**Hand-over after the visit to the growers' machinery ring**

The ring ploughs stony clay after maize and cereals, with tractors of 90 to 150 kW. It wants a four-furrow mounted reversible plough, so that all slices fall the same way and no ridges are left. We expect to sell 500 a year.

**Work**
- Furrow width from 350 to 450 mm, changed by one person without unbolting a body; depth from 180 to 300 mm.
- Room for maize trash: 650 mm under the frame between the bodies, and 850 mm from body to body along the travel.
- Stones are frequent. A struck body must give way and return by itself, with the driver in his seat. It should let go at no more than 9 kN on the point and rise by at least 250 mm.
- Track widths differ, so the front furrow must shift sideways by 250 mm.
- Reckon with 30 kN of draught, 2,000 hours of life and 25 turnovers an hour.

**Tractor**
- Linkage to ISO 730 category 3: lower pins 36.6 mm at a span of 965 mm, top pin 31.75 mm, mast height 685 mm.
- Oil at 180 bar, through half-inch ISO 7241 A couplers.
- With two wheels in the furrow the tractor leans 7°, to the other side on the way back. The bodies must stand upright both ways.

**Road and yard**
- No wider than 3.0 m. Bumps double the weight.
- Mass no more than 1,700 kg, for the smaller tractors' sake.
- It must stand by itself when unhitched.

**Money and maker**
- Works cost below 14,000 euros.
- The maker is a farm-machinery welding shop. It cuts no gears, and dies pay only for pieces that it needs by the thousand each year.

# The design

**What the field and the road ask**

The draught of 30 kN is 7.5 kN a body. A stone adds a sharp push at one point, 875 mm below the frame's middle. The road is harder on the frame. I estimate 1,300 kg on the beam, centred 2.52 m behind its pivot. Doubled by a bump, that is 25.5 kN x 2.52 m = 64 kNm.

**Eight bodies on one frame**

Four right-hand bodies hang under the beam, and four left-hand ones stand upside down above it. Each pair shares one tube and one stone release, so there are four releases instead of eight. The beam is a 150 x 150 x 8 tube in S700MC, 875 mm above the furrow floor. Its main pivot needs a 100 mm hole, which leaves a section modulus of about 85 cm³: 64 kNm would give 750 MPa. Doublers of 170 x 12 above and below raise it to 200 cm³ and bring the stress to 320 MPa, without counting the welded bush. At the next pivot, 1.08 m back, the tube has an 80 mm hole and no doublers: 25.5 kN x 1.44 m over about 106 cm³ gives 345 MPa, again without the bush. S355 would have only 10 MPa to spare there, so beam and doublers are of the dearer S700MC, which yields at 700 MPa: 700 / 345 = 2.0.

**Rolling over with one cylinder**

A rack and pinion would turn the frame evenly, but the shop cuts no gears. A cylinder on a crank needs only pins. With a crank of 225 mm and an anchor 760 mm above the axis, the cylinder shortens to 535 mm as the crank points up. Its closed length is 529 mm, so 6 mm is spare. There a bought valve swaps the lines, momentum carries the crank over, and the cylinder extends.

An 80 mm bore with a 40 mm rod pulls 68 kN at 180 bar, up to 15 kNm on the crank. I estimate that the frame needs 6 kNm. Two M30 screws in the mast stop the frame, one for each hand. Each is set for the 7° of lean.

The shaft is 42CrMo4 and hollow, so that hoses can pass through. At the rear bearing it is 140 mm with a 50 mm bore. I estimate 76 kNm there on a bump: 76 kNm / 265 cm³ = 287 MPa. It is welded into two walls of the carrier behind it, which share the moment.

**Width without moving bolts**

Bodies bolted at steps along a fixed beam would be lighter, but changing the width means moving four heavy units. Instead the beam swings on an upright pivot, and a parallel rod keeps the bodies pointing ahead. The pivots are 1,077 mm apart, and 90 mm of cylinder stroke swings the beam from 15.4° to 27.9°. Furrows then run from 286 to 504 mm.

At the widest setting the draught of the three swinging bodies makes 7.5 kN x (1 + 2 + 3) x 0.5 m = 22.5 kNm. On a lever of 0.42 m that asks 54 kN of the cylinder's 68. A threaded sleeve on the rod meets the gland and sets the width. Before each turnover the valve swings the beam narrow, which brings the bodies nearer the axis.

**Front furrow and depth**

The whole beam slides sideways on two rails by 320 mm. A third cylinder could move it, but it is a seldom-used setting and the cost limit decides for a hand-turned M30 spindle. Moving 13.5 kN takes about 40 Nm at a friction of 0.15, or 160 N at each end of the 250 mm bar.

The depth wheel swings over by its own weight as the frame turns. A latch with two M20 screws, one for each hand, holds its arm, and a damper slows it.

**Letting a stone pass**

A shear bolt is cheapest, but it takes the driver out of his seat at every stone. Oil cylinders with gas accumulators reset by themselves, but need four more cylinders and their hoses. I choose leaf packs.

Each leg unit rests on two seats, 95 mm above and below its middle, and rocks on whichever is uppermost. A bowed pack pushes a lever, which pulls the unit onto its seats by a rod. I estimate 1.3 kN for each leaf in the pack. Twenty leaves would give 26 kN. The lever's arms of 200 and 62 mm would make 84 kN of it, and 84 x 95 / 970 = 8.2 kN at the point. The unit's weight adds about 2 kN, so a body would let go at about 10 kN, 1 kN too late. Sixteen leaves give 21 kN: 21 x 200/62 x 95/970 + 2 = 8.6 kN.

At full lift, 42°, the leaves bow to a radius of about 290 mm. A leaf of 3 mm then sees about 1,000 MPa; one of 6 mm would see twice that and set. So the pack has sixteen thin leaves.

**Mast and hitch**

Two folded 15 mm plates form a hood round the bearings and close to a narrow mast above. Two 12 mm decks hold a cross beam with the lower link forks. A pinned stand and the lower bodies carry the parked plough.

**Dies for the soil parts, plate for the rest**

Each hand of mouldboard, shin and point, and of the pressed saddles and skimmer parts, is needed 2,000 times a year, and legs 4,000 times, so these earn dies. Mouldboards are 8 mm 16MnCr5, pressed to a surface without undercut, given their square bolt holes after forming, and carburised. Points are forged and shares laser-cut, both in 42CrMo4 hardened to 48 HRC. Legs are forged in 42CrMo4; the welded leg unit is then quenched and tempered.

Most of the rest is S355: laser- or plasma-cut plate, sawn sections and turned bushes. Sliding faces are skimmed after welding, because welds pull them out of line. Both cylinders share bore, rod diameter, piston, gland and eyes.

**Bought parts and order of assembly**

Bearings, seals, bush liners, valve, hoses, couplers, damper, wheel, disc hubs and screws are bought.

Sledge, beam, parallel rod and brackets are pinned together first, with the width cylinder and wheel. Leg units with their packs follow, then skimmers and bodies. The carrier's gibs are bolted over the sledge and the spindle goes in. Last, the headstock slides onto the shaft, the nut sets the bearings' preload, and the turnover cylinder is pinned to the mast.

**Check against the brief**

- **Furrow width:** met, 286 to 504 mm, set by one sleeve.
- **Depth:** met, about 150 to 340 mm.
- **Trash room:** met. The beam stands 800 mm up, and the pins and hoses under it leave about 700 mm. Ahead of the first body a loop of the hoses hangs lower on one hand, at about 630 mm, and must be tied 20 mm higher. Bodies are at least 952 mm apart.
- **Release force:** to be tested, about 8.6 kN against 9. That leaves 1.1 kN above the 7.5 kN of draught on a body, and only 0.4 kN below the limit. Pack force and weight are estimates, so the release has to be measured at the point.
- **Stone lift:** met, about 390 mm. With the slide toward the land, the first upper point passes the mast by only about 15 mm; whether the leg's side play and bending leave that gap open has to be worked out.
- **Front furrow:** met, 320 mm.
- **Linkage:** pins (36.6 and 31.7 mm) and span (965 mm) met. Mast height missed: the holes stand 787, 832 and 875 mm above the lower pins, because the valve's plate fills the mast up to 725 mm. The plate must end lower and the mast's sides take a hole at 685 mm; how stiff the mast then is, and whether it holds on a bump with the top link pulling 787 / 685 = 1.15 times as hard, has to be worked out.
- **Oil and couplers:** couplers met. At 180 bar the crank gives up to 15 kNm against an estimated 6, but only momentum carries it over dead centre: to be tested.
- **Upright bodies:** met by the two tilt screws, each of which sets up to 12° of lean against the 7° asked.
- **Road width:** met, about 2,700 mm at the widest furrow and the slide's worst end, without folding.
- **Bumps:** to be tested. The beam's 345 MPa is half of what its steel bears before it yields, but the shaft's welds need watching. Welds in S700MC tire as soon as in S355, so the life of those at the beam's pivots has to be tested. The shaft's welds have to be worked out for the 76 kNm.
- **Mass:** missed, about 2,160 kg against 1,700. The four leg units with their bodies make 1,070 kg of it. Smaller tractors will need front ballast. Leaving off a leg unit would save only about 270 kg: can the ring keep this plough to tractors that lift and steer safely with 2,160 kg?
- **Parking:** not shown. Stand and lower bodies carry the plough, but whether its centre of mass lies between them at both ends of the slide must be worked out before anyone unhitches it.
- **Life, 50,000 turnovers:** to be tested, and so is that of the leaves, at about 1,000 MPa for each full lift.
- **Cost:** not costed; the sum against 14,000 euros is due before release. The hand spindle, the shared cylinder parts and the plain plate serve it.

The model that follows still has the mast without the hole at 685 mm. The welds of beam and shaft and the choice of tractors must be settled before the plough goes on a road, and the release force and the mast before it is sold.

design.py (build123d, millimetres) builds the pieces and their assembly, and ends with product, the parts list, where each made piece names the folder of its shop programs. Part 1 of 4:

FILE: design.py
"""Four-furrow mounted reversible plough: hydraulic turnover, variable furrow width, leaf-spring stone release. It travels along +x."""

import itertools
from functools import cache, partial, reduce
from math import acos, asin, atan2, copysign, cos, degrees, hypot, pi, radians, sin, sqrt, tan
from operator import mul

from build123d import *


# Layout
CLEARANCE, SPACING, FURROW, FURROWS = 800, 1000, 400, 4
BEAM, BEAM_WALL, BEAM_END = 150, 8, 75
HEIGHT = CLEARANCE + BEAM / 2
BEAM_ANGLE, STATION = degrees(atan2(FURROW, SPACING)), hypot(SPACING, FURROW)
HUB_AT, SEAT_AT = (440, 250), (220, -30)  # the hub's face and the first leg's seats, from the first point's tip
TILT = 7  # the headstock leans as the tractor does with two wheels in the furrow
PLAY, END_PLAY, STACK_PLAY = 0.3, 0.5, 3  # off each pin's diameter; between faces that rub; for the tolerance of a stack of rolled plates
THIN, MEDIUM, THICK, HEAVY, SLAB = 12, 15, 20, 25, 40  # plates

# Mast, from the turnover axis at the hub's face
CHEEK_Y, HOOD_Y, HOOD_REAR, DECK_TOP = 43, 247, 70, -198
HOOD_BEND, HOOD_RADIUS, WALL_HEIGHT, HOOD_NOTCH = 72, 30, 185, 118
SHOULDER = (HOOD_Y - CHEEK_Y - (2 * HOOD_RADIUS + MEDIUM) * (1 - cos(radians(HOOD_BEND)))) / sin(radians(HOOD_BEND))
HOOD_BOLTS = [(x, y) for x in (122, 213) for y in (76, 156)]
TOP_LINK_HOLES = [(228, 522, 32), (240, 479, 32), (254, 434, 32)]  # for an ISO 730 category 3 pin; they stand higher than that standard's 685
MAST_SIDE = [
    ([(HOOD_REAR, 0), (365, 0), (365, 48, 20), (285, WALL_HEIGHT), (HOOD_REAR, WALL_HEIGHT)], [(*at, 22) for at in HOOD_BOLTS], -HOOD_BEND),
    ([(HOOD_REAR, 0), (285, 0), (238, SHOULDER), (HOOD_NOTCH, SHOULDER), (HOOD_NOTCH, 42, 8), (HOOD_REAR, 42)], [], HOOD_BEND),
    ([(HOOD_NOTCH, 0), (238, 0), (218, 60, 200), (222, 194), (233, 347, 60), (298, 389, 15), (294, 557, 30), (256, 598, 40), (251, 694, 40), (120, 694), (118, 150, 400), (74, 14, 4), (HOOD_NOTCH, 14, 5)],
     [*TOP_LINK_HOLES, (226, 605, 16), (186, 171, 16), (170, 85, 13), (112, 52, 14)], 0),
]
MAST_TOP, FRONT_TOP, BACK_X, FRONT_X, VALVE_Z, GUARD_Z = 803, 480, 120, 198, 207, 300
GUARD = [([(-60, 0), (60, 0), (60, 40), (-60, 40)], [], -22), ([(-60, 0), (60, 0), (60, 150, 15), (-60, 150, 15)], [], 0)]
GUARD_T, GUARD_RADIUS = 5, 8
VALVE, VALVE_BOLT_Y, NIPPLE, ELBOW_RISE, HOSE = (140, 90, 110), 25, 50, 18, 16
STOP_BLOCK, STOP_AT, STOP_RADIUS, STOP_D = (100, 80, 30), (100, 64), 156, 65
STOP_RIB = (62, 60, 12)  # along the stop pin, along the hub plate, and its blunt ends
TILT_SCREW = (30, 100)  # each sets a lean of up to 12 degrees
LOCK_BODY, LOCK_BOLT, LOCK_STROKE, LOCK_ANGLE = 50, 30, 40, -30  # the transport lock traps the stop pin at any lean
LOCK_AT = (STOP_RADIUS * cos(radians(LOCK_ANGLE)), STOP_RADIUS * sin(radians(LOCK_ANGLE)))

# Turnover bearings
REAR_BEARING, FRONT_BEARING = (140, 210, 45, 34), (105, 160, 43, 34)  # ISO 355 taper roller bearings 32028 X and 33021: bore, outside, width, the cup's width
REAR_AT, FRONT_AT = 33, 283  # the cones' back faces
REAR_SHOULDER, FRONT_SHOULDER = REAR_AT + REAR_BEARING[2], FRONT_AT - FRONT_BEARING[2]
CONE_SEATS = REAR_BEARING[0] + 0.04, FRONT_BEARING[0] - 0.02  # n6, shrunk on; g6, so that the nut can set the preload
CUP_SEATS = REAR_BEARING[1] - 0.04, FRONT_BEARING[1] - 0.04  # N7
SHAFT_SEAT, SHAFT_SPIGOT, SHAFT_BORE, SHAFT_FILLET, SHAFT_END = 160, 130, 50, 2.5, 324
HUB_GROOVE = 20  # the shaft's collar stands so deep in the hub plate
HUB_SEAL, SHAFT_SEAL, SEAL_RING, SHAFT_NUT = (210, 180, 15), (160, 130, 12), 18, (130, 100, 20)  # outside, bore, width
BELL, HOUSING, HOUSING_BORE, HOUSING_ENDS = 240, 188, 146, (14, 299)

# Lower hitch: ISO 730 category 3
HITCH_SPAN, HITCH_X, HITCH_Z = 965, 167, -245
FORK_WIDTH, FORK_GAP, FORK_LEG, FORK_Z = 150, 70, 250, -70
FORK_Y, CROSS_END = (HITCH_SPAN + FORK_GAP) / 2, HITCH_SPAN / 2 - MEDIUM
CROSS_BEAM = 50
DECK_GAP = CROSS_BEAM + STACK_PLAY
DECK_REAR, DECK_BOTTOM = 95, DECK_TOP - 2 * THIN - DECK_GAP
KING_PIN_AT, LOCK_PINS_AT = (335, 0), [(237, -305), (237, 305)]
POSTS_AT = [(x, side * y) for x, y in ((135, 120), (320, 215), (515, 36)) for side in (-1, 1)]
POST, HANDLE, HANDLE_HOLE, HANDLE_AT = (40, 18, DECK_GAP), (14, 135), 14.25, 13
STAND_AT, STAND_LOCK, STAND_TAIL = (-55, -235), 75, 40
SLEEVE, STAND_LEG, FOOT, PEG = (48.3, 41.1, 510), (40, 32, 300), (150, 8), (25, 50)  # outside, a tube's bore, length
PEGS_AT = list(itertools.permutations(((SLEEVE[0] + PEG[0]) / 2, -STAND_LOCK)))
STAND_BOLT, STAND_HOLES = SLEEVE[2] - 25, (75, 125, 175)
STAND_LENGTH = STAND_BOLT + STAND_LEG[2] - STAND_HOLES[-1]  # the middle hole sets the foot level with the points

# Carrier and front furrow slide, from the turnover axis at the hub's face
RAIL, RAIL_Z, RAIL_ENDS = (40, 110, 8), 145, (-695, 505)
SKIM, SLIDE_PLAY = 1.5, 0.25  # milled off the sliding faces after welding; on each side of the sledge
RAIL_BACK, RAIL_LENGTH = SKIM - SLAB - RAIL[0], RAIL_ENDS[1] - RAIL_ENDS[0]
WEB_BACK = RAIL_BACK - SKIM + RAIL[2]
GIB, GIB_LIP, GIB_BOLT_Z, GIB_PITCH = (45, 60, 578), 120, 153, 48
GIBS_AT = (RAIL_ENDS[0] + GIB[2] / 2, RAIL_ENDS[1] - GIB[2] / 2)
GIB_HOLES = [(k - 5.5) * GIB_PITCH for k in range(12)]
GIB_BOLTS = [middle + side * GIB_HOLES[k] for middle, side in zip(GIBS_AT, (1, -1)) for k in range(4)]
INNER_GIB_BOLTS = [middle - side * GIB_HOLES[k] for middle, side in zip(GIBS_AT, (1, -1)) for k in range(4)]
SPARE_HOLES = [middle + side * x for middle, side in zip(GIBS_AT, (1, -1)) for x in GIB_HOLES[4:7]]
SLEDGE_HALF, SLEDGE_ENDS, SLEDGE_EDGES = 135, (-465, 415), (RAIL_Z - RAIL[1] / 2 - 2, GIB_LIP - 1)  # where the faces for rails and gibs begin
TOOLING_HOLE = 6.5  # sledge and hub plate are screwed down by four each for milling
SLEDGE_HOLES, HUB_HOLES = ([(x, y, TOOLING_HOLE) for x in ends for y in (-65, 65)] for ends in ((-340, 380), (-110, 110)))
SLEDGE_BACK, REBATE = RAIL_BACK - SLIDE_PLAY + SKIM - HEAVY, HEAVY - 2 * SKIM + 2 * SLIDE_PLAY
OFFSET = [rail - sledge for rail, sledge in zip(RAIL_ENDS, SLEDGE_ENDS)]
CRANK, ANCHOR_Z = 225, 760
SPINDLE, SPINDLE_PITCH, SPINDLE_LENGTH, SPINDLE_THREAD = 30, 3.5, 485, 405
SPINDLE_NUT, SPINDLE_NUT_Y = 60, -400
SPINDLE_X = SLEDGE_BACK - SPINDLE_NUT / 2
THRUST, THRUST_RING, THRUST_FLANGE = (47, 4), (47, 4.5), 58  # a needle thrust bearing each way, in an O-ring that seals and brakes it
COLLAR, HANDLE_BOSS, SPINDLE_SOCKET, TOMMY_BAR, TOMMY_HOLE, TOMMY_AT = (50, 25), 71, 35, (25, 250), 25.25, 51
SPINDLE_HOLE = SPINDLE_SOCKET + MEDIUM + 2 * THRUST[1] + COLLAR[1] - 10

# Cylinders, from the base eye
BORE, BARREL, ROD, GLAND_THREAD, THREAD_DEPTH = 80, 95, 40, 85, 19
EYE, EYE_BORE, EYE_WIDTH, EYE_FLAT = 76, 40, 44, 32
STROKES = LONG_STROKE, SHORT_STROKE = 300, 90  # turnover, width
CAP_FACE, BARREL_START, CAP_FLOOR = 42, 52, 58
ROD_STUD, STUD_D, PISTON, GLAND, GLAND_FLANGE, ROD_NECK = 56, 24, 26, 46, 8, 29
STOP_SLEEVE, STOP_THREAD, STOP_NUT = (65, 52, 120), 45, 25  # on the width cylinder's rod, M45 x 2
ROD_LENGTHS = {stroke: stroke + GLAND + GLAND_FLANGE + ROD_NECK + more for stroke, more in zip(STROKES, (0, STOP_SLEEVE[2]))}
CLOSED = [CAP_FLOOR + ROD_STUD + ROD_LENGTHS[stroke] + EYE_FLAT for stroke in STROKES]
PORT, PORT_BOSS, PORT_HEIGHT, PORT_SEAT, PORT_THREAD = 8, 28, 16, 45, 18  # ISO 9974 port, M18 x 1.5
PISTON_GROOVE, ROD_GROOVE, ROD_SEAL_AT = (69, 4.2), (50, 8), -12  # ISO 7425-1 and ISO 5597: floor, width
PISTON_BAND, PISTON_BANDS_AT, ROD_BAND, ROD_BAND_AT, GUIDE_PLAY = (77, 5.6), (-21, -5), (43, 9.7), -32, 0.5  # the bands keep metal off metal
STUD_RING, STUD_GROOVE, GLAND_RING, GLAND_RING_AT, WIPER = (24, 2.5), (28, 3.3), (75, 3), -28.4, (50, 5)
STUD_LEAD_IN = (1.5, 20, 0.5)  # ISO 3601-2: length, angle and the edges' radius
GLAND_RING_ROOM, BACK_UP = 4, 1.4  # the groove's width for the O-ring, and for its back-up ring on the side away from the oil
SCARF = (30, 0.2)  # the back-up ring's cut: its angle to the face, and its gap
CRANK_COLLAR, ANCHOR_BUSH, ANCHOR_GRIP, ANCHOR_LENGTH = 8, 70, 60, 135
ANCHOR_SEAT, ANCHOR_GROOVE = 50, 15  # the bush's seat in the mast, and the depth of its groove weld
ANCHOR_REACH = BACK_X - CRANK_COLLAR - EYE_WIDTH - 2 * END_PLAY

# Brackets and width linkage, from the middle of a leg's seats
PIVOT, ROD_ARM, BRACKET_GAP = Vector(-90, 222), Vector(50, 130), 187
MAIN_BUSH, PIVOT_BUSH, LINK_BUSH, BUSH_LENGTH = (100, 70), (80, 50), (50, 30), BRACKET_GAP - 2 * END_PLAY  # outside, pin
LINERS = {25: (30, 20), 30: (38, 30), 40: (50, 20), 50: (60, 40), 70: (80, 60)}  # for each pin: outside, length; DIN 1498 from 30 up
BEAM_NOSE, DOUBLER = 110, (170, 800)  # ahead of the main pivot; width, and length behind it
TWIST_POST, TWIST_POST_AT = (76, 52, BRACKET_GAP), (-238, 140)
LINK, LINK_WALL, LINK_END = (70, 40), 4, 42
WIDTH_ANCHOR, WIDTH_LUG, LUG_GAP = Vector(0, 637), Vector(-515, 229), EYE_WIDTH + 2
SEAT_Z, SEAT, SEAT_JOURNAL, TONGUE = 95, 40, 30, 120
CLAW_GAP = TONGUE + STACK_PLAY  # claws and seats are set by welding
WEB_GAP, TRUNNION, TRUNNION_LENGTH, TRUNNION_X, TRUNNION_FLAT = 64, 50, 116, 15, 18
SLEDGE_X = HUB_AT[0] - SEAT_AT[0] + SLEDGE_BACK

# Leg unit and stone release, from the middle of its seats
SPINE, SPINE_WALL, SPINE_ENDS = (80, 100), 8, (-790, -135)  # far enough back for the first upper point to pass the mast at full lift
LEG_FRONT, LEG_BACK, LEG_T, LEG_FOOT = ((-262, -500), 590), ((-190, -500), 750), 36, -775  # centre and radius of each edge
LEG_ROOT, LEG_BOLTS = 76, [(-875, -625), (-843, -735)]
LEG_FLARE = {90: 1, 45: 1.4, 0: 2.6}  # so far below the spine, so many times as thick
LEVER_PIVOT, ROD_PIN, TENSION_ROD, ROD_ENDS, ROD_THREADS = (-850, 65), (-893, 3), 24, (-845, 66), (64, 100)
ROD_END, ROD_END_BALL = (46, 94), 35.5  # its thread's ends, from the ball
LEVER_GAP, SPACER_AT, TRIP, LEVER_SWING = THICK + 2, (-84, -130), 42, 48.1
SPRING_AT, SPRING_LENGTH, SPRING_EYE, SPRING_BOSS, SPRING_PIN = (-510, -135), 700, 50, 72, 134
LEAF_RADIUS, LEAF_ANGLE, LEAF_WIDTH, LEAF_FREE_RADIUS = 800, 18, 184, 10000
LEAVES, SHORT_LEAVES, LEAF_T, LEAF_STEP, LEAF_TIP = 8, 8, 3, 3.12, 10
LEAF_OFFSETS = [LEAF_STEP * (k - (LEAVES - 1) / 2) for k in range(LEAVES + SHORT_LEAVES)]
LEAF_FORK = (84, LEVER_GAP + 2 * THIN + 4, 10)
LEAF_STRAIGHT = SPRING_LENGTH / 2 / cos(radians(LEAF_ANGLE)) - LEAF_RADIUS * tan(radians(LEAF_ANGLE))
LONG_LEAF, SHORT_LEAF = (LEAF_STRAIGHT + LEAF_TIP, 325, 132), (50, 300, 36)  # the straight beyond the bow; where the taper ends, and the width there
PIN_SLOT, PIN_SLOT_FLOOR = LEAVES * LEAF_T + END_PLAY, LEAF_TIP - LEAF_OFFSETS[0] * sin(radians(LEAF_ANGLE))

# Right-hand body, from its point's tip on the furrow floor
SHARE_AT = Pos(-65, 0, 20) * Rot(0, 0, 36) * Rot(30, 0, 0)  # 36 degrees to the wall, 30 to the floor
SHARE_EDGE, SHARE_BACK, SHARE_BOLTS, BEVEL, LAND = 18, 145, [(-285, 105), (-400, 105)], 25, 1
POINT_LENGTH, POINT_WIDTH, POINT_SWEEP, POINT_PITCH, POINT_ON_SHARE = 260, 60, 40, 50, (-101, 43.6)
POINT_FLARE, POINT_BOSS, DRAFT = 32, (90, 38, 6), 7  # the flare cuts 5 beyond the landside
BOARD_AT = Pos(-200, 0, 90) * Rot(0, 0, 26) * Rot(80, 0, 0)  # z is the stroke of the press
BOARD_T = 8
BOARD_FORM = ((-579, -1669, 251), 320, 1900)  # centre, hollow and arch of the twisted face
SHIN_BOLTS, BOARD_BOLTS, STAY_BOLT = [(-235, 50), (-305, 160)], [(-390, 55), (-500, 190), (-570, 75)], (-1270, 250)
KNIFE_EDGE, KNIFE_BOLTS = [(178, 252), (112, 85), (130, 14)], [(-295, 34), (-355, 44)]
LANDSIDE_BOLT, HEEL_BOLT_X = (-480, 60), -780
STAY, STAY_RADIUS, STAY_TIP = (50, 8), 12, 28

# Right-hand skimmer, from the same tip
SKIMMER_AT = Pos(-80, 9, 230) * Rot(0, 0, 45) * Rot(0, 25, 0) * Rot(90, 0, 0)
SKIMMER_FORM = ((0, 174, 232), 290, 0)
SKIMMER_SHARE_BOLTS, SKIMMER_BOARD_BOLTS = [(-135, 45), (-250, 45)], [(-200, 150), (-280, 220)]
STALK_X, STALK, STALK_FLAT, STALK_LENGTH, STALK_TOP = -595, 40, 17, 340, 72
SOCKET, SOCKET_TOP, CLAMP_AT = (73, 41, 140), 235, 105
HOLDER_FOOT, HOLDER_BOLT, RIB, RIB_Z = (86, 166), 56, (70.5, 60), 345

# Disc coulters and depth wheel, from the last leg's seats
DISC, DISC_T, DISC_AT, DISC_Z, DISC_BEVEL, DISC_STALK = 455, 5, (-90, 145), 465, 12, 355
DISC_HUB, DISC_PCD, DISC_STUD = 54, 98, (DISC_STALK - 30, 20)
WHEEL, WHEEL_WIDTH, RIM, RIM_OFFSET, WHEEL_PCD, WHEEL_SPIGOT, WHEEL_STUD = 760, 200, 406, 114, 140, 94, 45
TAIL_TUBE, TAIL_WALL, TAIL_ENDS, TAIL_Y, TAIL_GRIP, TAIL_GAP = (80, 120), 8, (-780, -205), 317, 115, 19.5
WHEEL_PIVOT_X, WHEEL_ARM, DEPTH = -710, 470, 220  # the depth screws set 150 to 350, one for each hand
CAM, CAM_FLOOR, CAM_NOSE, CAM_NOTCH, CAM_RAMP = 115, 66, 18, 42, 58  # the arm's head: radii, half its notch's angle, and its ramp's
LATCH_X, LATCH_PIN, PRONG, PRONG_ANGLE, PRONG_SET, DEPTH_SCREW = 346, 40, (270, 40), 23.5, 16, (20, 90)  # the working prong lies PRONG_SET above the level
LATCH_TILT, LATCH_PEG_X = PRONG_ANGLE - PRONG_SET, LATCH_X - (PRONG[1] + PEG[0]) / 2 / sin(radians(PRONG_SET))
DAMPER, DAMPER_STROKE, DAMPER_CRANK, DAMPER_GAP = 410, 120, 80, 1  # fully out, it stops the arm's drop
WHEEL_DROP = degrees(asin((DAMPER ** 2 - LATCH_X ** 2 - DAMPER_CRANK ** 2) / (2 * LATCH_X * DAMPER_CRANK)))
WHEEL_SET = degrees(asin((HEIGHT - WHEEL / 2 - DEPTH) / WHEEL_ARM))
DEPTH_STOP = LATCH_X * cos(radians(PRONG_SET)) - (CAM - CAM_NOSE) * cos(radians(WHEEL_SET + CAM_NOTCH + PRONG_SET)) - CAM_NOSE

# Pins: the hole they fit, and their grip
HITCH_PINS = {
    "Top link pin": (32, 2 * (CHEEK_Y + MEDIUM)),  # ISO 730 category 3
    "Lower link pin": (36.9, FORK_GAP + 2 * MEDIUM),  # ISO 730 category 3
    "Lock pin": (25, DECK_TOP - DECK_BOTTOM),
}
WELDED_PINS = {
    "Crank pin": (EYE_BORE, CRANK_COLLAR + END_PLAY + EYE_WIDTH),
    "Arm pin": (PIVOT_BUSH[1], CRANK_COLLAR + END_PLAY + BUSH_LENGTH),
    "Latch pin": (25, TAIL_GAP + SLAB + DAMPER_GAP + EYE_WIDTH),
}
PIN_ROOTS = {  # the welded seat and its length; then each step's diameter and end, from the collar that squares it
    "Crank pin": (50, SLAB, (EYE, CRANK_COLLAR)),
    "Arm pin": (60, SLAB, (70, CRANK_COLLAR)),
    "Latch pin": (50, TAIL_TUBE[0] + 10, (60, TAIL_GAP - END_PLAY), (LATCH_PIN - PLAY, TAIL_GAP + SLAB + DAMPER_GAP - END_PLAY)),
}
CRANK_GROOVE, CRANK_FILLET = 7, 1.5  # under its collar, for a groove weld with a fillet over it; at its root
PINS = HITCH_PINS | WELDED_PINS | {
    "King pin": (50, DECK_TOP - DECK_BOTTOM + THICK),
    "Main pin": (MAIN_BUSH[1], BRACKET_GAP + 2 * THICK),
    "Pivot pin": (PIVOT_BUSH[1], BRACKET_GAP + 2 * THICK),
    "Anchor pin": (EYE_BORE, EYE_WIDTH + 2 * END_PLAY + ANCHOR_LENGTH),
    "Cylinder pin": (EYE_BORE, LUG_GAP + 2 * THICK),
    "Link pin": (LINK_BUSH[1], BRACKET_GAP + 2 * THICK),
    "Lever pin": (25, LEVER_GAP + 2 * THIN),
    "Stand pin": (25, 64),
    "Damper pin": (25, SLAB + DAMPER_GAP + EYE_WIDTH),
}
KEEPER_ROOM = dict.fromkeys(PINS, END_PLAY) | {"Lock pin": 1, "Stand pin": 1} | {f"{use} pin": STACK_PLAY for use in ("King", "Main", "Pivot", "Cylinder", "Link", "Lever")}
PIN_HEAD, GREASE_THREAD, GREASE_WAY = 8, (10, 9), 100  # DIN 71412 nipple, M10 x 1; a pin's grease way opens between the liners
GREASE_OUTLETS = {"Main pin": 7, "Pivot pin": 5, "Link pin": 5, "Arm pin": 5}  # 5 x d deep at most, so that a deburring tool reaches the crossing
CIRCLIPS = {25: (23.9, 1.2), 30: (28.6, 1.5), 40: (37.5, 1.75), 50: (47, 2), 70: (67, 2.5)}  # DIN 471: groove, thickness
LINCH_PIN, LINCH_HOLE, LINCH_RING, ROLL_PIN = 11, 12, 45, (6, 50)  # the hole is ISO 730's
HEXAGONS = {10: (16, 6.4, 8.4), 12: (18, 7.5, 10.8), 16: (24, 10, 14.8), 20: (30, 12.5, 18), 24: (36, 15, 21.5), 30: (46, 18.7, 25.6)}  # across flats, head, nut
SUNK, SQUARE_CORNER = 0.3, 1.5  # of plough bolts' heads below the soil face; of their holes


# Features that many pieces share
OVER, BACKWARD = Rot(180, 0, 0), Rot(0, 180, 0)


def outline(corners, holes=()):
    """A face through (x, y) corners, where a third number rounds the corner, less (x, y, d) holes."""
    with BuildSketch() as sketch:
        with BuildLine():
            Polyline(*[corner[:2] for corner in corners], close=True)
        make_face()
        for x, y, *radius in corners:
            if radius:
                fillet(sketch.vertices().sort_by_distance((x, y, 0))[0], *radius)
        for x, y, d in holes:
            with Locations((x, y)):
                Circle(d / 2, mode=Mode.SUBTRACT)
    return sketch.sketch


def oblong(x0, x1, y0, y1, *radius):
    return [(x0, y0, *radius), (x1, y0, *radius), (x1, y1, *radius), (x0, y1, *radius)]


def symmetric(*half):
    """Corners on both sides of the x axis."""
    return [*half, *[(x, -y, *radius) for x, y, *radius in reversed(half) if y]]


def plate(thickness, corners, holes=()):
    with BuildPart() as part:
        extrude(outline(corners, holes), thickness / 2, both=True)
    return part.part

def turned(*profile):
    """A piece revolved about z from (diameter, z) corners."""
    with BuildPart() as part:
        with BuildSketch(Plane.XZ):
            add(outline([(d / 2, *rest) for d, *rest in profile]))
        revolve()
    return part.part


def tube(outside, bore, length, *cross_holes):
    """Round stock standing on z = 0, with (z, d) holes along x."""
    with BuildPart() as part:
        add(turned(*oblong(bore, outside, 0, length)))
        for z, d in cross_holes:
            with Locations(across(0, 0, z)):
                Hole(d / 2)
    return part.part


def box_tube(size, wall, ends, holes=()):
    """Hollow section along x, with upright (x, d) holes."""
    with BuildPart() as part:
        with BuildSketch(Plane.YZ.offset(ends[0])):
            RectangleRounded(*size, 2 * wall)
            offset(amount=-wall, mode=Mode.SUBTRACT)
        extrude(amount=ends[1] - ends[0])
        for x, d in holes:
            with Locations((x, 0)):
                Hole(d / 2)
    return part.part

def panel_places(thickness, radius, panels):
    """Where each panel (corners, holes, angle) of a bent plate lies, and the axis of the bend at its far edge."""
    at, found = Location(), []
    for corners, _, angle in panels:
        lift = copysign(radius + thickness / 2, angle)
        bend = at * Pos(0, max(corner[1] for corner in corners), lift)
        found.append((at, bend))
        at = bend * Rot(angle, 0, 0) * Pos(0, 0, -lift)
    return found


def folded(thickness, radius, panels):
    with BuildPart() as part:
        for (corners, holes, angle), (at, bend) in zip(panels, panel_places(thickness, radius, panels)):
            panel = plate(thickness, corners, holes)
            add(at * panel)
            if angle:
                revolve(at * panel.faces().sort_by(Axis.Y)[-1], Axis(bend.position, (angle, 0, 0)), abs(angle))
    return part.part


def trough(form, depth=0):
    """The room in front of a pressing's soil face, grown by depth: a round trough along x, straight or arched."""
    centre, radius, arch = form
    with BuildPart() as part:
        with Locations(centre):
            Torus(arch, radius + depth) if arch else Cylinder(radius + depth, 1200, rotation=(0, -90, 0))
    return part.part


def on_face(form, spots):
    """Places on a soil face, with z out of it."""
    (cx, cy, cz), radius, arch = form
    found = []
    for x, y in spots:
        middle = Vector(cx, cy, cz) + (Vector(x - cx, y - cy).normalized() * arch if arch else Vector(x - cx, 0))
        spot = Vector(x, y, cz - sqrt(radius ** 2 - (x - middle.X) ** 2 - (y - middle.Y) ** 2))
        found.append(Plane(spot, z_dir=middle - spot).location)
    return found


def pressed(form, corners, bolts, depth=0):
    """A pressing that lies depth behind the soil face; on the face itself its holes are square and countersunk."""
    with BuildPart() as part:
        extrude(outline(corners), 150, both=True)
        add(trough(form, depth + BOARD_T), mode=Mode.INTERSECT)
        add(trough(form, depth), mode=Mode.SUBTRACT)
        with Locations(*on_face(form, bolts)):
            Hole(11 / 2, 20) if depth else add(countersink(10), mode=Mode.SUBTRACT)
    return part.part


def countersink(d):
    """The square hole for a DIN 608 plough bolt, in a face at z = 0."""
    mouth = 2 * (d + SUNK)
    with BuildPart() as part:
        with BuildSketch():
            RectangleRounded(d + 1, d + 1, SQUARE_CORNER)
        extrude(amount=-20)
        add(turned((0, 1), (mouth + 2, 1), (d, (d - mouth) / 2), (0, (d - mouth) / 2)))
    return part.part


def blind_tap(d, pitch, tapped, depth):
    """A tapped hole in a face at z = 0, drilled on to depth."""
    return turned((0, 0), (d, 0), (d, -tapped), (d - pitch, -tapped), (d - pitch, -depth), (0, -depth))


def bevel(edge, z, angle):
    """What grinding takes off a cutting edge at height z: the metal lies left of the edge, and a negative angle takes the underside."""
    start, end = (Vector(*corner, z) for corner in edge)
    rise = tan(radians(angle))
    with BuildPart() as part:
        with BuildSketch(Plane(start, x_dir=Vector(0, 0, 1).cross(end - start), z_dir=end - start)):
            add(outline([(-2, -2 * rise), (40, 40 * rise), (-2, 40 * rise)]))
        extrude(amount=(end - start).length)
    return part.part


def left(piece):
    return mirror(piece, Plane.XZ)


def across(x, y=0, z=0):
    """A place whose z points forward and whose y points up."""
    return Pos(x, y, z) * Plane.YZ.location


def lengthwise(x, y, z=0):
    """A place whose z points to the furrow side and whose y points up."""
    return Pos(x, y, z) * Plane.XZ.location


GREASED = {  # where each takes its nipple
    **dict.fromkeys(("Main pin", "Pivot pin", "Link pin"), Pos(0, 0, PIN_HEAD)),
    "Arm pin": Pos(0, 0, SLAB), "Cylinder eye": lengthwise(0, -EYE / 2), "Housing": lengthwise(0, BELL / 2, 90) * OVER}


# Mast
RIGHT_SIDE = lengthwise(0, -HOOD_Y - MEDIUM / 2, DECK_TOP)
RIGHT_WALL, RIGHT_SHOULDER, RIGHT_CHEEK = (RIGHT_SIDE * at for at, _ in panel_places(MEDIUM, HOOD_RADIUS, MAST_SIDE))


def make_mast_side():
    return folded(MEDIUM, HOOD_RADIUS, MAST_SIDE)


def make_mast_back():
    return plate(HEAVY, oblong(-CHEEK_Y, CHEEK_Y, HOUSING / 2 - 4, MAST_TOP), [(0, 0, HOUSING + PLAY), (0, ANCHOR_Z, ANCHOR_SEAT + PLAY)])


def make_mast_bridge():
    return plate(MEDIUM, oblong(-CHEEK_Y, CHEEK_Y, -60, MAST_TOP - ANCHOR_Z), [(0, 0, ANCHOR_SEAT + PLAY)])


def make_valve_plate():
    return plate(HEAVY, oblong(-CHEEK_Y, CHEEK_Y, HOUSING / 2 - 4, FRONT_TOP), [(0, 0, HOUSING + PLAY), (-VALVE_BOLT_Y, VALVE_Z, 10), (VALVE_BOLT_Y, VALVE_Z, 10)])


def make_valve_guard():
    return folded(GUARD_T, GUARD_RADIUS, GUARD)


def make_bulkhead():
    """Fills the hood down to the deck lugs, and cradles the housing."""
    under, foot = (RIGHT_SHOULDER * Pos(0, SHOULDER - 15, -MEDIUM / 2)).position, DECK_TOP + WALL_HEIGHT - 4
    corner = under.Z - (HOOD_Y + under.Y) / tan(radians(HOOD_BEND))
    half = [(-under.Y, under.Z), (HOOD_Y, corner, HOOD_RADIUS + PLAY), (HOOD_Y, foot), (HOOD_Y - 40, foot, 14), (HOOD_Y - 40, -105, 30), (75, -140, 60)]
    return plate(HEAVY, [*half, *[(-y, *rest) for y, *rest in reversed(half)]], [(0, 0, HOUSING + PLAY), (*LOCK_AT, LOCK_BODY + PLAY)])


def make_housing():
    """Its bell takes the rear bearing, and its mouth leads the hub seal's lip in."""
    (rear, front), (large, small) = HOUSING_ENDS, CUP_SEATS
    with BuildPart() as part:
        add(turned((BELL, rear), (BELL, 102), (HOUSING, 116), (HOUSING, front), (small + 2, front), (small, front - 1), (small, FRONT_SHOULDER), (HOUSING_BORE, FRONT_SHOULDER),
                   (HOUSING_BORE, 104), (190, 84), (190, REAR_SHOULDER), (large, REAR_SHOULDER), (large, rear + 4), (large + 3, rear)))
        add(GREASED["Housing"] * blind_tap(GREASE_THREAD[0], 1, GREASE_THREAD[1], 42), mode=Mode.SUBTRACT)
    return part.part


def make_stop_block():
    """Reaches back over the hood's notch."""
    with BuildPart() as part:
        with Locations((HOOD_NOTCH - STOP_AT[0], 0)):
            Box(*STOP_BLOCK)
        Hole(TILT_SCREW[0] / 2)
    return part.part


# Lower hitch and stand


def make_deck():
    holes = [(*KING_PIN_AT, PINS["King pin"][0]), *[(*at, PINS["Lock pin"][0]) for at in LOCK_PINS_AT], *[(*at, POST[1]) for at in POSTS_AT]]
    return plate(THIN, symmetric((DECK_REAR, 275, 30), (205, 345, 40), (275, 345, 40), (385, 268, 60), (440, 115, 150), (545, 58, 25)), holes)


def make_deck_lug():
    return plate(HEAVY, oblong(DECK_REAR, 255, 0, WALL_HEIGHT - 5), [(*at, 20) for at in HOOD_BOLTS])


def make_deck_post():
    return tube(*POST)


def make_king_pin_pad():
    return tube(240, PINS["King pin"][0], THICK)


def make_cross_beam():
    """Swept back from the king pin; the lock pins stand in its notches, and its slotted ends take the linch pins."""
    rear, front, slot = HITCH_X - 70, HITCH_X + 70, 28
    half = [(245, 0, 100), (rear, 310, 100), (rear, CROSS_END), (HITCH_X - slot, CROSS_END), (HITCH_X - slot, 405, 20),
            (HITCH_X + slot, 405, 20), (HITCH_X + slot, CROSS_END), (front, CROSS_END), (front, 270, 40), (402, 0, 70)]
    return plate(CROSS_BEAM, symmetric(*half), [(*KING_PIN_AT, PINS["King pin"][0]), *[(*at, PINS["Lock pin"][0] + 1) for at in LOCK_PINS_AT]])


def make_fork():
    with BuildPart() as part:
        with BuildSketch(Plane.XY.offset(-FORK_LEG)):
            with GridLocations(0, FORK_GAP + MEDIUM, 1, 2):
                Rectangle(FORK_WIDTH, MEDIUM)
        extrude(amount=FORK_LEG)
        revolve(part.faces().group_by(Axis.Z)[-1].sort_by(Axis.Y)[-1], Axis.X, 180)
        with Locations(lengthwise(0, 0, HITCH_Z - FORK_Z)):
            Hole(37 / 2)
            with Locations((46, 0)):
                Hole(20 / 2)
    return part.part


def make_fork_rib():
    half, foot = FORK_GAP / 2 + MEDIUM, (DECK_TOP + DECK_BOTTOM + CROSS_BEAM) / 2 - FORK_Z
    return plate(THICK, [(-140, foot), (-half, foot), (-half, 0), (half, 0), (half, -120), (half + 10, -120), (82, 98, 65), (-68, 98, 65)], [(0, 0, 2 * half)])


def make_pin_handle():
    return tube(HANDLE[0], 0, HANDLE[1])


def make_stand_plate():
    holes = [(0, 0, PINS["Stand pin"][0]), (0, -STAND_LOCK, 16), (-STAND_LOCK, 0, 16), *[(*at, PEG[0] + PLAY) for at in PEGS_AT]]
    return plate(MEDIUM, [(62, 25, 10), (62, -100, 20), (-25, -100, 20), (-100, -25, 20), (-100, 68, 20)], holes)


def make_peg():
    return tube(PEG[0], 0, PEG[1])


def make_stand_sleeve():
    return tube(*SLEEVE, (STAND_TAIL, PINS["Stand pin"][0]), (STAND_TAIL + STAND_LOCK, 16), (STAND_BOLT, 13))


def make_stand_leg():
    return tube(*STAND_LEG, *[(z, 13) for z in STAND_HOLES])


def make_stand_foot():
    return tube(FOOT[0], 12, FOOT[1])


# Carrier and sledge


def make_shaft():
    """Hollow, for the hoses; it steps down so that the rear cone passes freely. Both walls of the carrier hold it: the hub plate by a groove weld under a 12 fillet and, behind, a 10 fillet, the web by an 11 groove weld."""
    seat, collar, thread, (rear, front), ring = SHAFT_SEAT - PLAY, HUB_SEAL[1], SHAFT_NUT[1], CONE_SEATS, FRONT_AT + SEAL_RING
    spigot, shoulder = SHAFT_SPIGOT - PLAY, WEB_BACK + THIN
    return turned((SHAFT_BORE, WEB_BACK + 5), (SHAFT_BORE + 6, WEB_BACK), (spigot - 22, WEB_BACK), (spigot, WEB_BACK + 11), (spigot, shoulder),
                  (seat - 4, shoulder), (seat, shoulder + 2), (seat, -HUB_GROOVE), (collar, -HUB_GROOVE), (collar, REAR_AT - 2), (collar - 2, REAR_AT),
                  (rear, REAR_AT, SHAFT_FILLET), (rear, REAR_SHOULDER), (front, FRONT_SHOULDER - 5), (front, ring - 3), (front - 2, ring - 2), (thread - 3, ring - 2), (thread - 3, ring + 3),
                  (thread, ring + 3), (thread, SHAFT_END - 2), (thread - 4, SHAFT_END), (SHAFT_BORE + 6, SHAFT_END), (SHAFT_BORE, SHAFT_END - 5))


def make_seal_ring():
    """Centred on the front cone's seat; its tapered end goes first through the seal that runs on it."""
    land, bore = SHAFT_SEAL[1], FRONT_BEARING[0] + 0.05
    return turned((bore, 0), (land - 3, 0), (land, 4), (land, SEAL_RING), (bore, SEAL_RING))


def hub_blank(seat):
    return plate(SLAB, symmetric((-CRANK - 50, 50, 40), (-205, 130, 40), (215, 130, 40)), [(0, 0, seat), (-CRANK, 0, PIN_ROOTS["Crank pin"][0]), (STOP_RADIUS, 0, STOP_D), *HUB_HOLES])


def make_hub_plate():  # the bevelled recess for the shaft's collar and its weld
    floor = HUB_SEAL[1] + PLAY
    with BuildPart() as part:
        add(hub_blank(SHAFT_SEAT))
        add(Pos(0, 0, SLAB / 2) * turned((0, 0), (floor + 2 * HUB_GROOVE, 0), (floor, -HUB_GROOVE), (0, -HUB_GROOVE)), mode=Mode.SUBTRACT)
    return part.part


def make_stop_pin():
    end = SLAB + STOP_AT[0] + 12
    return turned((0, 0), (STOP_D - 6, 0), (STOP_D - PLAY, 3), (STOP_D - PLAY, SLAB), (STOP_D, SLAB + 1), (STOP_D, end - 2), (STOP_D - 4, end), (0, end))


def make_stop_rib():
    """Backs the stop pin against one tilt screw, and passes behind the hood."""
    reach, foot, end = STOP_RIB
    return plate(HEAVY, [(0, 0), (reach, 0), (reach, end), (end, foot), (0, foot)])


def make_rail():
    """About its middle."""
    with BuildPart() as part:
        with BuildSketch(Plane.YZ):
            RectangleRounded(RAIL[1], RAIL[0], RAIL[2])
        extrude(amount=RAIL_LENGTH / 2, both=True)
        split(bisect_by=Plane.XY.offset(SKIM - RAIL[0] / 2))
        with Locations(*[(x - sum(RAIL_ENDS) / 2, GIB_BOLT_Z - RAIL_Z) for x in GIB_BOLTS + INNER_GIB_BOLTS + SPARE_HOLES]):
            Hole(17.5 / 2)
    return part.part


def make_gib():
    lip, edge, floor = GIB_LIP - GIB_BOLT_Z, SLEDGE_HALF + END_PLAY - GIB_BOLT_Z, -REBATE
    with BuildPart() as part:
        with BuildSketch(Plane.YZ):
            add(outline([(lip, -GIB[0]), (lip + GIB[1], -GIB[0]), (lip + GIB[1], 0), (edge, 0), (edge, floor), (lip, floor)]))
        extrude(amount=GIB[2] / 2, both=True)
        with Locations(*[(x, 0) for x in GIB_HOLES[:4] + GIB_HOLES[-4:]]):
            Hole(16 / 2)
    return part.part


def make_carrier_web():
    half = RAIL_Z - RAIL[1] / 2
    return plate(THIN, oblong(*RAIL_ENDS, -half, half), [(0, 0, SHAFT_SPIGOT)])


def make_carrier_end():
    return plate(MEDIUM, symmetric((-40, 125, 20), (0, 142, 20), (67, 142, 8)), [(0, 0, SPINDLE + END_PLAY)])


def sledge_blank():
    """The hoses pass through its slot. Wound out past the spindle, its hole gives a ratchet room at the first leg's nut."""
    with BuildPart() as part:
        add(plate(HEAVY, oblong(*SLEDGE_ENDS, -SLEDGE_HALF, SLEDGE_HALF, 10), [(SEAT_AT[1] - HUB_AT[1], 0, 100), *SLEDGE_HOLES]))
        with BuildSketch(Pos(-sum(OFFSET) / 2, 0)):
            SlotCenterToCenter(OFFSET[1] - OFFSET[0], 80)
        extrude(amount=HEAVY, both=True, mode=Mode.SUBTRACT)
    return part.part


def make_sledge_plate():
    """Its edges are skimmed where the rails and gibs bear."""
    with BuildPart() as part:
        add(sledge_blank())
        for edge, z in zip(SLEDGE_EDGES, (HEAVY / 2, -HEAVY / 2)):
            with Locations(*[(0, side * SLEDGE_HALF, z) for side in (-1, 1)]):
                Box(RAIL_LENGTH, 2 * (SLEDGE_HALF - edge), 2 * SKIM, mode=Mode.SUBTRACT)
    return part.part


def make_spindle():
    return tube(SPINDLE, 0, SPINDLE_LENGTH, (SPINDLE_HOLE, ROLL_PIN[0]))


def thrust_boss(length, hole_at, hole):
    with BuildPart() as part:
        add(turned((SPINDLE + PLAY, 0), (THRUST_FLANGE, 0), (THRUST_FLANGE, 5), (COLLAR[0], 9), (COLLAR[0], length), (SPINDLE + PLAY, length)))
        with Locations(across(0, 0, hole_at)):
            Hole(hole / 2)
    return part.part


def make_spindle_collar():
    return thrust_boss(COLLAR[1], COLLAR[1] - 10, ROLL_PIN[0])


def make_spindle_nut():
    with BuildPart() as part:
        Box(SPINDLE_NUT, SPINDLE_NUT, SPINDLE_NUT)
        Hole(SPINDLE / 2)
    return part.part


def make_handle_boss():
    return thrust_boss(HANDLE_BOSS, TOMMY_AT, TOMMY_HOLE)


def make_tommy_bar():
    return tube(TOMMY_BAR[0], 0, TOMMY_BAR[1])


# Cylinders


def barrel_end(stroke):
    return CAP_FLOOR + ROD_STUD + stroke + GLAND


def ports(stroke):
    return [across(PORT_SEAT, 0, z) for z in (CAP_FLOOR + 18, barrel_end(stroke) - GLAND + 5)]


def make_barrel(stroke):
    end = barrel_end(stroke)
    with BuildPart() as part:
        add(turned((BORE, BARREL_START), (BARREL, BARREL_START), (BARREL, end), (GLAND_THREAD, end), (GLAND_THREAD, end - THREAD_DEPTH),
                   (GLAND_THREAD - 2, end - THREAD_DEPTH), (GLAND_THREAD - 2, end - 21), (BORE, end - 24)))
        with Locations(*ports(stroke)):
            Hole(PORT / 2, 10)
            Cylinder((PORT_BOSS + END_PLAY) / 2, 5, align=(Align.CENTER, Align.CENTER, Align.MIN), mode=Mode.SUBTRACT)
    return part.part


def make_cylinder_cap():
    return turned((0, EYE_FLAT), (ROD, EYE_FLAT), (ROD, CAP_FACE), (BARREL - 8, CAP_FACE), (BARREL, CAP_FACE + 4), (BARREL, BARREL_START),
                  (BORE - PLAY, BARREL_START), (BORE - PLAY, CAP_FLOOR), (0, CAP_FLOOR))


def make_cylinder_eye():
    with BuildPart() as part:
        Cylinder(EYE / 2, EYE_WIDTH)
        chamfer(part.edges().filter_by(GeomType.CIRCLE), 2)
        Hole(LINERS[EYE_BORE][0] / 2)
        split(bisect_by=Plane.XZ.offset(-EYE_FLAT))
        with Locations(GREASED["Cylinder eye"]):
            Hole(GREASE_THREAD[0] / 2, EYE / 2)
    return part.part


def make_anchor_bush():
    """It swells toward its shoulder, which is bevelled for a groove weld to the mast's back."""
    z, land = ANCHOR_LENGTH - ANCHOR_REACH, ANCHOR_SEAT + 4
    swell = land + 2 * ANCHOR_GROOVE
    return turned((EYE_BORE, 0), (ANCHOR_SEAT, 0), (ANCHOR_SEAT, z), (land, z), (swell, z + ANCHOR_GROOVE), (swell, z + ANCHOR_GROOVE + 3),
                  (ANCHOR_BUSH, ANCHOR_LENGTH - 25), (ANCHOR_BUSH, ANCHOR_LENGTH), (EYE_BORE, ANCHOR_LENGTH))


def make_port_boss():
    return tube(PORT_BOSS, PORT_THREAD, PORT_HEIGHT)

def make_piston_rod(stroke):
    """From its shoulder at the piston to the bevel for its eye's weld. The short one carries the stop sleeve on a thread that never reaches the gland."""
    length = ROD_LENGTHS[stroke]
    start, end = stroke + GLAND + GLAND_FLANGE + 3, length - ROD_NECK
    neck = [(ROD, start), (STOP_THREAD, start + 2.5), (STOP_THREAD, end), (ROD + 2, end + 1.5), (ROD + 2, length - 7)] if end > start else [(ROD, length - 6)]
    return turned((0, -ROD_STUD), (STUD_D - 4, -ROD_STUD), (STUD_D, 2 - ROD_STUD), (STUD_D, 0), (ROD - 3, 0), (ROD, 4), *neck, (ROD - 12, length), (0, length))


def make_stop_sleeve():
    """Sets the furrow width: the rod always draws in until the sleeve meets the gland."""
    outside, bore, length = STOP_SLEEVE
    with BuildPart() as part:
        add(turned((bore, 0), (outside, 0), (outside, length), (STOP_THREAD, length), (STOP_THREAD, length - STOP_NUT), (bore, length - STOP_NUT)))
        with Locations(across(outside / 2, 0, length - STOP_NUT / 2)):
            Hole(8 / 2, outside / 2)
    return part.part


def ring_groove(face, floor, width, z):
    """Profile corners of a seal's or a guide band's groove."""
    return [(face, z - width / 2), (floor, z - width / 2), (floor, z + width / 2), (face, z + width / 2)]


def make_piston():
    d, bore, (recess, depth), (lead, angle, radius) = BORE - GUIDE_PLAY, STUD_D + 0.1, STUD_GROOVE, STUD_LEAD_IN
    first, second = (ring_groove(d, *PISTON_BAND, z) for z in PISTON_BANDS_AT)
    return turned((bore, -PISTON), (d - 2, -PISTON), (d, 1 - PISTON), *first, *ring_groove(d, *PISTON_GROOVE, -PISTON / 2), *second, (d, -1), (d - 2, 0),
                  (recess + 2 * lead * tan(radians(angle)), 0, radius), (recess, -lead, radius), (recess, -depth), (bore, -depth))


def make_gland():
    """From the barrel's end; its nose stops the piston short of the port."""
    d, bore, wiper = BORE - 0.15, ROD + GUIDE_PLAY, GLAND_FLANGE - WIPER[1]
    groove = ring_groove(d, GLAND_RING[0], GLAND_RING_ROOM + BACK_UP, GLAND_RING_AT + BACK_UP / 2)
    return turned((bore, -GLAND), (62, -GLAND), (62, -34), (d - 2, -34), (d, -33), *groove, (d, -18), (GLAND_THREAD - 3, -18), (GLAND_THREAD, -16.5),
                  (GLAND_THREAD, -4), (GLAND_THREAD - 3, -4), (GLAND_THREAD - 3, 0), (BARREL, 0), (BARREL, GLAND_FLANGE - 1), (BARREL - 2, GLAND_FLANGE),
                  (WIPER[0], GLAND_FLANGE), (WIPER[0], wiper), (bore, wiper), *reversed(ring_groove(bore, *ROD_BAND, ROD_BAND_AT) + ring_groove(bore, *ROD_GROOVE, ROD_SEAL_AT)))


# Beam, brackets and width linkage
STATIONS = [-STATION * k for k in range(FURROWS)]
LINK_AT = PIVOT + ROD_ARM
LINK_HOLE = (LINK_AT.X, LINK_AT.Y, LINK_BUSH[1])
BRACKET_HOLES = [(PIVOT.X, PIVOT.Y, PIVOT_BUSH[1]), LINK_HOLE]
BRACKET_FRONT = [(SEAT / 2, 100, 14), (SEAT / 2, -TONGUE / 2), (75, -TONGUE / 2, 15), (110, 90, 100), (5, 395, 40)]


def make_beam():
    return box_tube((BEAM, BEAM), BEAM_WALL, (STATIONS[-1] - BEAM_END, BEAM_NOSE), [(0, MAIN_BUSH[0]), *[(x, PIVOT_BUSH[0]) for x in STATIONS[1:]]])


def make_beam_doubler():
    """Leads the weight of the lifted frame from the beam's side walls into the main bush."""
    half = DOUBLER[0] / 2
    return plate(THIN, symmetric((BEAM_NOSE, half, 25), (-BEAM_NOSE, half, 200), (-DOUBLER[1], 25, 22)), [(0, 0, MAIN_BUSH[0])])


def make_parallel_rod():
    return box_tube(LINK, LINK_WALL, (STATIONS[-1] - LINK_END, LINK_END), [(x, LINK_BUSH[0]) for x in STATIONS])


def make_bush(outside, pin):
    return turned(*oblong(LINERS[pin][0], outside - PLAY, -BUSH_LENGTH / 2, BUSH_LENGTH / 2))


def make_beam_lug():
    return plate(THICK, [(-200, BEAM / 2 - WIDTH_LUG.Y), (200, BEAM / 2 - WIDTH_LUG.Y), (0, 66, 42)], [(0, 0, EYE_BORE)])


def make_sledge_lug():
    return plate(THICK, [(SLEDGE_X, -90), (SLEDGE_X, 40), (-40, 40, 39), (-40, -28, 39)], [(0, 0, EYE_BORE)])


def make_sledge_arm():
    """Carries the beam's pivot, and is the first leg's bracket."""
    return plate(THICK, [*BRACKET_FRONT[:2], (70, -TONGUE / 2), (SLEDGE_X, -110), (SLEDGE_X, 480), (-105, 405, 60), (-225, 150, 90)], [(PIVOT.X, PIVOT.Y, MAIN_BUSH[1]), LINK_HOLE])


def make_bracket_plate():
    return plate(THICK, [*BRACKET_FRONT, (-70, 395, 40), (-288, 165, 50), (-288, 90, 48)], BRACKET_HOLES)


def make_rear_bracket_plate():
    """Also carries a disc coulter, and the wheel's tail."""
    rear, side = TAIL_ENDS[1] - TAIL_GRIP, TAIL_Y + TAIL_GAP - 2
    corners = [*BRACKET_FRONT, (-70, 395, 40), (-140, side, 60), (rear, side), (rear, 210, 60), (-283, 90, 48)]
    return plate(THICK, corners, [*BRACKET_HOLES, *[(DISC_AT[0] + x, DISC_AT[1], 16) for x in (-HOLDER_BOLT, HOLDER_BOLT)]])


def make_twist_post():
    """Keeps a bracket's plates from turning against each other."""
    return tube(*TWIST_POST)


def make_bracket_web():
    """Cradles both seats."""
    half = [(-33, 34, 20), (0, SEAT_Z - 22), (0, BRACKET_GAP / 2), (70, BRACKET_GAP / 2)]
    return plate(MEDIUM, symmetric(*half), [(TRUNNION_X, 0, TRUNNION), *[(0, z, SEAT + PLAY) for z in (-SEAT_Z, SEAT_Z)]])


def make_seat():
    d, end = SEAT_JOURNAL - PLAY, TONGUE / 2 + THICK + 4
    return turned(*symmetric((0, end), (d - 4, end), (d, end - 2), (d, TONGUE / 2), (SEAT, TONGUE / 2)))


# Leg unit and stone release


def make_spine():
    return box_tube(SPINE, SPINE_WALL, SPINE_ENDS)


def leg_blade():
    """Thick in front and tapering rearwards. Its root flares to stand on the spine's side walls, where welds fill the tube's corners."""
    (front_centre, front), (back_centre, back), top = LEG_FRONT, LEG_BACK, -SPINE[1] / 2
    with BuildPart() as part:
        add(Pos(front_centre) * turned(*symmetric((2 * front, 0), (2 * front + 9, LEG_T / 2, 17), (2 * front + 500, LEG_T / 2))))
        add(Pos(back_centre) * turned(*symmetric((2 * back, 0), (2 * back - 30, LEG_T / 2, 38), (2 * back - 500, LEG_T / 2))), mode=Mode.INTERSECT)
        split(bisect_by=Plane.YZ.offset(front_centre[0]), keep=Keep.BOTTOM)
        sections = [section(part.part, Plane.XZ.offset(below - top), mode=Mode.PRIVATE) for below in LEG_FLARE]
        split(bisect_by=Plane.XZ.offset(max(LEG_FLARE) - top))
        loft([scale(cut, (1, 1, wider), about=(0, 0, 0), mode=Mode.PRIVATE).face() for cut, wider in zip(sections, LEG_FLARE.values())])
        with BuildSketch(Plane.YZ):  # both ends have draft
            add(outline(symmetric((LEG_FOOT, 0), (LEG_FOOT + 8, LEG_ROOT / 2), (top - 3.5, LEG_ROOT / 2), (top, 0))))
        extrude(amount=-1000, mode=Mode.INTERSECT)
    return part.part


def make_leg():
    with BuildPart() as part:
        add(leg_blade())
        with Locations(*LEG_BOLTS):
            Hole(21 / 2)
    return part.part


def make_seat_plate():
    half = CLAW_GAP / 2 + THICK + 6
    with BuildPart() as part:
        with BuildSketch():
            RectangleRounded(2 * half, 2 * (SEAT_Z + 35), 10)
            RectangleRounded(54, SPINE[1] - 2 * SPINE_WALL, 12, mode=Mode.SUBTRACT)
        extrude(amount=THICK / 2, both=True)
    return part.part


def make_claw():
    """Its two notches sit on the seats; the leg rocks on whichever is uppermost."""
    mouth = SEAT_Z + SEAT_JOURNAL / 2
    half = [(SPINE_ENDS[1] + THICK, SEAT_Z + 30), (-5, SEAT_Z + 35, 10), (8, mouth), (0, mouth), (0, SEAT_Z - 32, 6), (-20, 40, 10)]
    return plate(THICK, symmetric(*half), [(0, z, SEAT_JOURNAL) for z in (-SEAT_Z, SEAT_Z)])


def make_spring_lug():
    root, r = -SPINE[0] / 2 - SPRING_AT[1], SPRING_BOSS / 2
    return plate(THIN, [(20, root), (-130, root), (-r, 35, 40), (-r, -r, r - 2), (r, -r, r - 2), (r, 22, 20), (20, 42, 20)], [(0, 0, SPRING_EYE)])


def make_lever_lug():
    root, rear = SPINE[0] / 2 - LEVER_PIVOT[1], SPINE_ENDS[0] - LEVER_PIVOT[0]
    return plate(THICK, [(-27, -27, 26), (50, root), (rear + 180, root), (rear + 180, root + 12), (rear, 27, 100), (-27, 27, 26)], [(0, 0, LINERS[PINS["Lever pin"][0]][0])])


def make_lever():
    """From its pivot; it curves round the spine's end, and at full lift its boss meets the spine's side."""
    rod, spring = (Vector(at) - Vector(LEVER_PIVOT) for at in (ROD_PIN, (SPRING_AT[0] - SPRING_LENGTH / 2, SPRING_AT[1])))
    with BuildPart() as part:
        add(plate(THIN, [(42, 30, 26), (-18, 30, 26), (-95, -62, 60), (-122, -150, 50), (-33, -227), (3, -185), (-52, -120, 15), (-12, -78, 40)]))
        with Locations((0, 0), rod):
            Hole(PINS["Lever pin"][0] / 2)
        with Locations(spring):
            Cylinder(SPRING_BOSS / 2, THIN)
            Hole(SPRING_EYE / 2)
    return part.part


def make_lever_spacer():
    return tube(30, 0, LEVER_GAP)


def make_spring_pin():
    with BuildPart() as part:
        Cylinder((SPRING_EYE - PLAY) / 2, SPRING_PIN)
        with Locations((PIN_SLOT_FLOOR, 0)):
            Box(SPRING_EYE, PIN_SLOT, SPRING_PIN, align=(Align.MAX, Align.CENTER, Align.CENTER), mode=Mode.SUBTRACT)
        with Locations(across(0)):
            Hole(10 / 2)
    return part.part


def make_tension_rod():
    return tube(TENSION_ROD, 0, ROD_ENDS[1] - ROD_ENDS[0])


def make_trunnion():
    with BuildPart() as part:
        Cylinder((TRUNNION - PLAY) / 2, TRUNNION_LENGTH)
        chamfer(part.edges().filter_by(GeomType.CIRCLE), 1)
        with Locations(across(TRUNNION_FLAT), across(-TRUNNION_FLAT) * OVER):
            Hole((TENSION_ROD + 1) / 2)
            Box(TRUNNION, 46, 10, align=(Align.CENTER, Align.CENTER, Align.MIN), mode=Mode.SUBTRACT)
    return part.part


LEAF_END = Rot(0, 0, LEAF_ANGLE) * Pos(LEAF_STRAIGHT, -LEAF_RADIUS)
LEAF_CENTRE = Pos(0, -LEAF_END.position.Y)
LEAF_CROWN = LEAF_CENTRE.position.Y - LEAF_RADIUS


def leaf_plan(taper, end_width):
    """Widest in the middle."""
    with BuildSketch() as plan:
        with BuildLine():
            edge = ThreePointArc((-taper, end_width / 2), (0, LEAF_WIDTH / 2), (taper, end_width / 2))
            Line(edge @ 0, edge @ 1)
        make_face()
        mirror(about=Plane.XZ)
        Rectangle(SPRING_LENGTH + 50, end_width)
        Circle(11 / 2, mode=Mode.SUBTRACT)
    return plan.sketch


def make_leaf(straight, *plan):
    """Bowed. The long leaves are forked for the lugs and the lever; the short ones taper almost to a point, so that the pack bends evenly."""
    with BuildPart() as part:
        with BuildSketch(LEAF_CENTRE * across(0, -LEAF_RADIUS)):
            Rectangle(LEAF_T, LEAF_WIDTH + 2)
        revolve(axis=LEAF_CENTRE.z_axis, revolution_arc=LEAF_ANGLE)
        extrude(part.faces().sort_by(Axis.X)[-1], straight)
        with BuildSketch(LEAF_CENTRE * LEAF_END * lengthwise(0, 0)):
            RectangleRounded(*LEAF_FORK)
        extrude(amount=LEAF_T, both=True, mode=Mode.SUBTRACT)
        mirror(about=Plane.YZ)
        extrude(Plane.XZ * leaf_plan(*plan), 100, both=True, mode=Mode.INTERSECT)
    return part.part


# Bodies; the left-hand pieces are their mirror images
POINT_BOLTS = [Pos((Rot(0, 0, -POINT_SWEEP) * Pos(side * POINT_PITCH / 2, 0)).position) for side in (-1, 1)]
STAY_END = BOARD_AT * on_face(BOARD_FORM, [STAY_BOLT])[0] * Pos(0, 0, -BOARD_T - STAY[1] / 2)
STAY_NORMAL = STAY_END.z_axis.direction
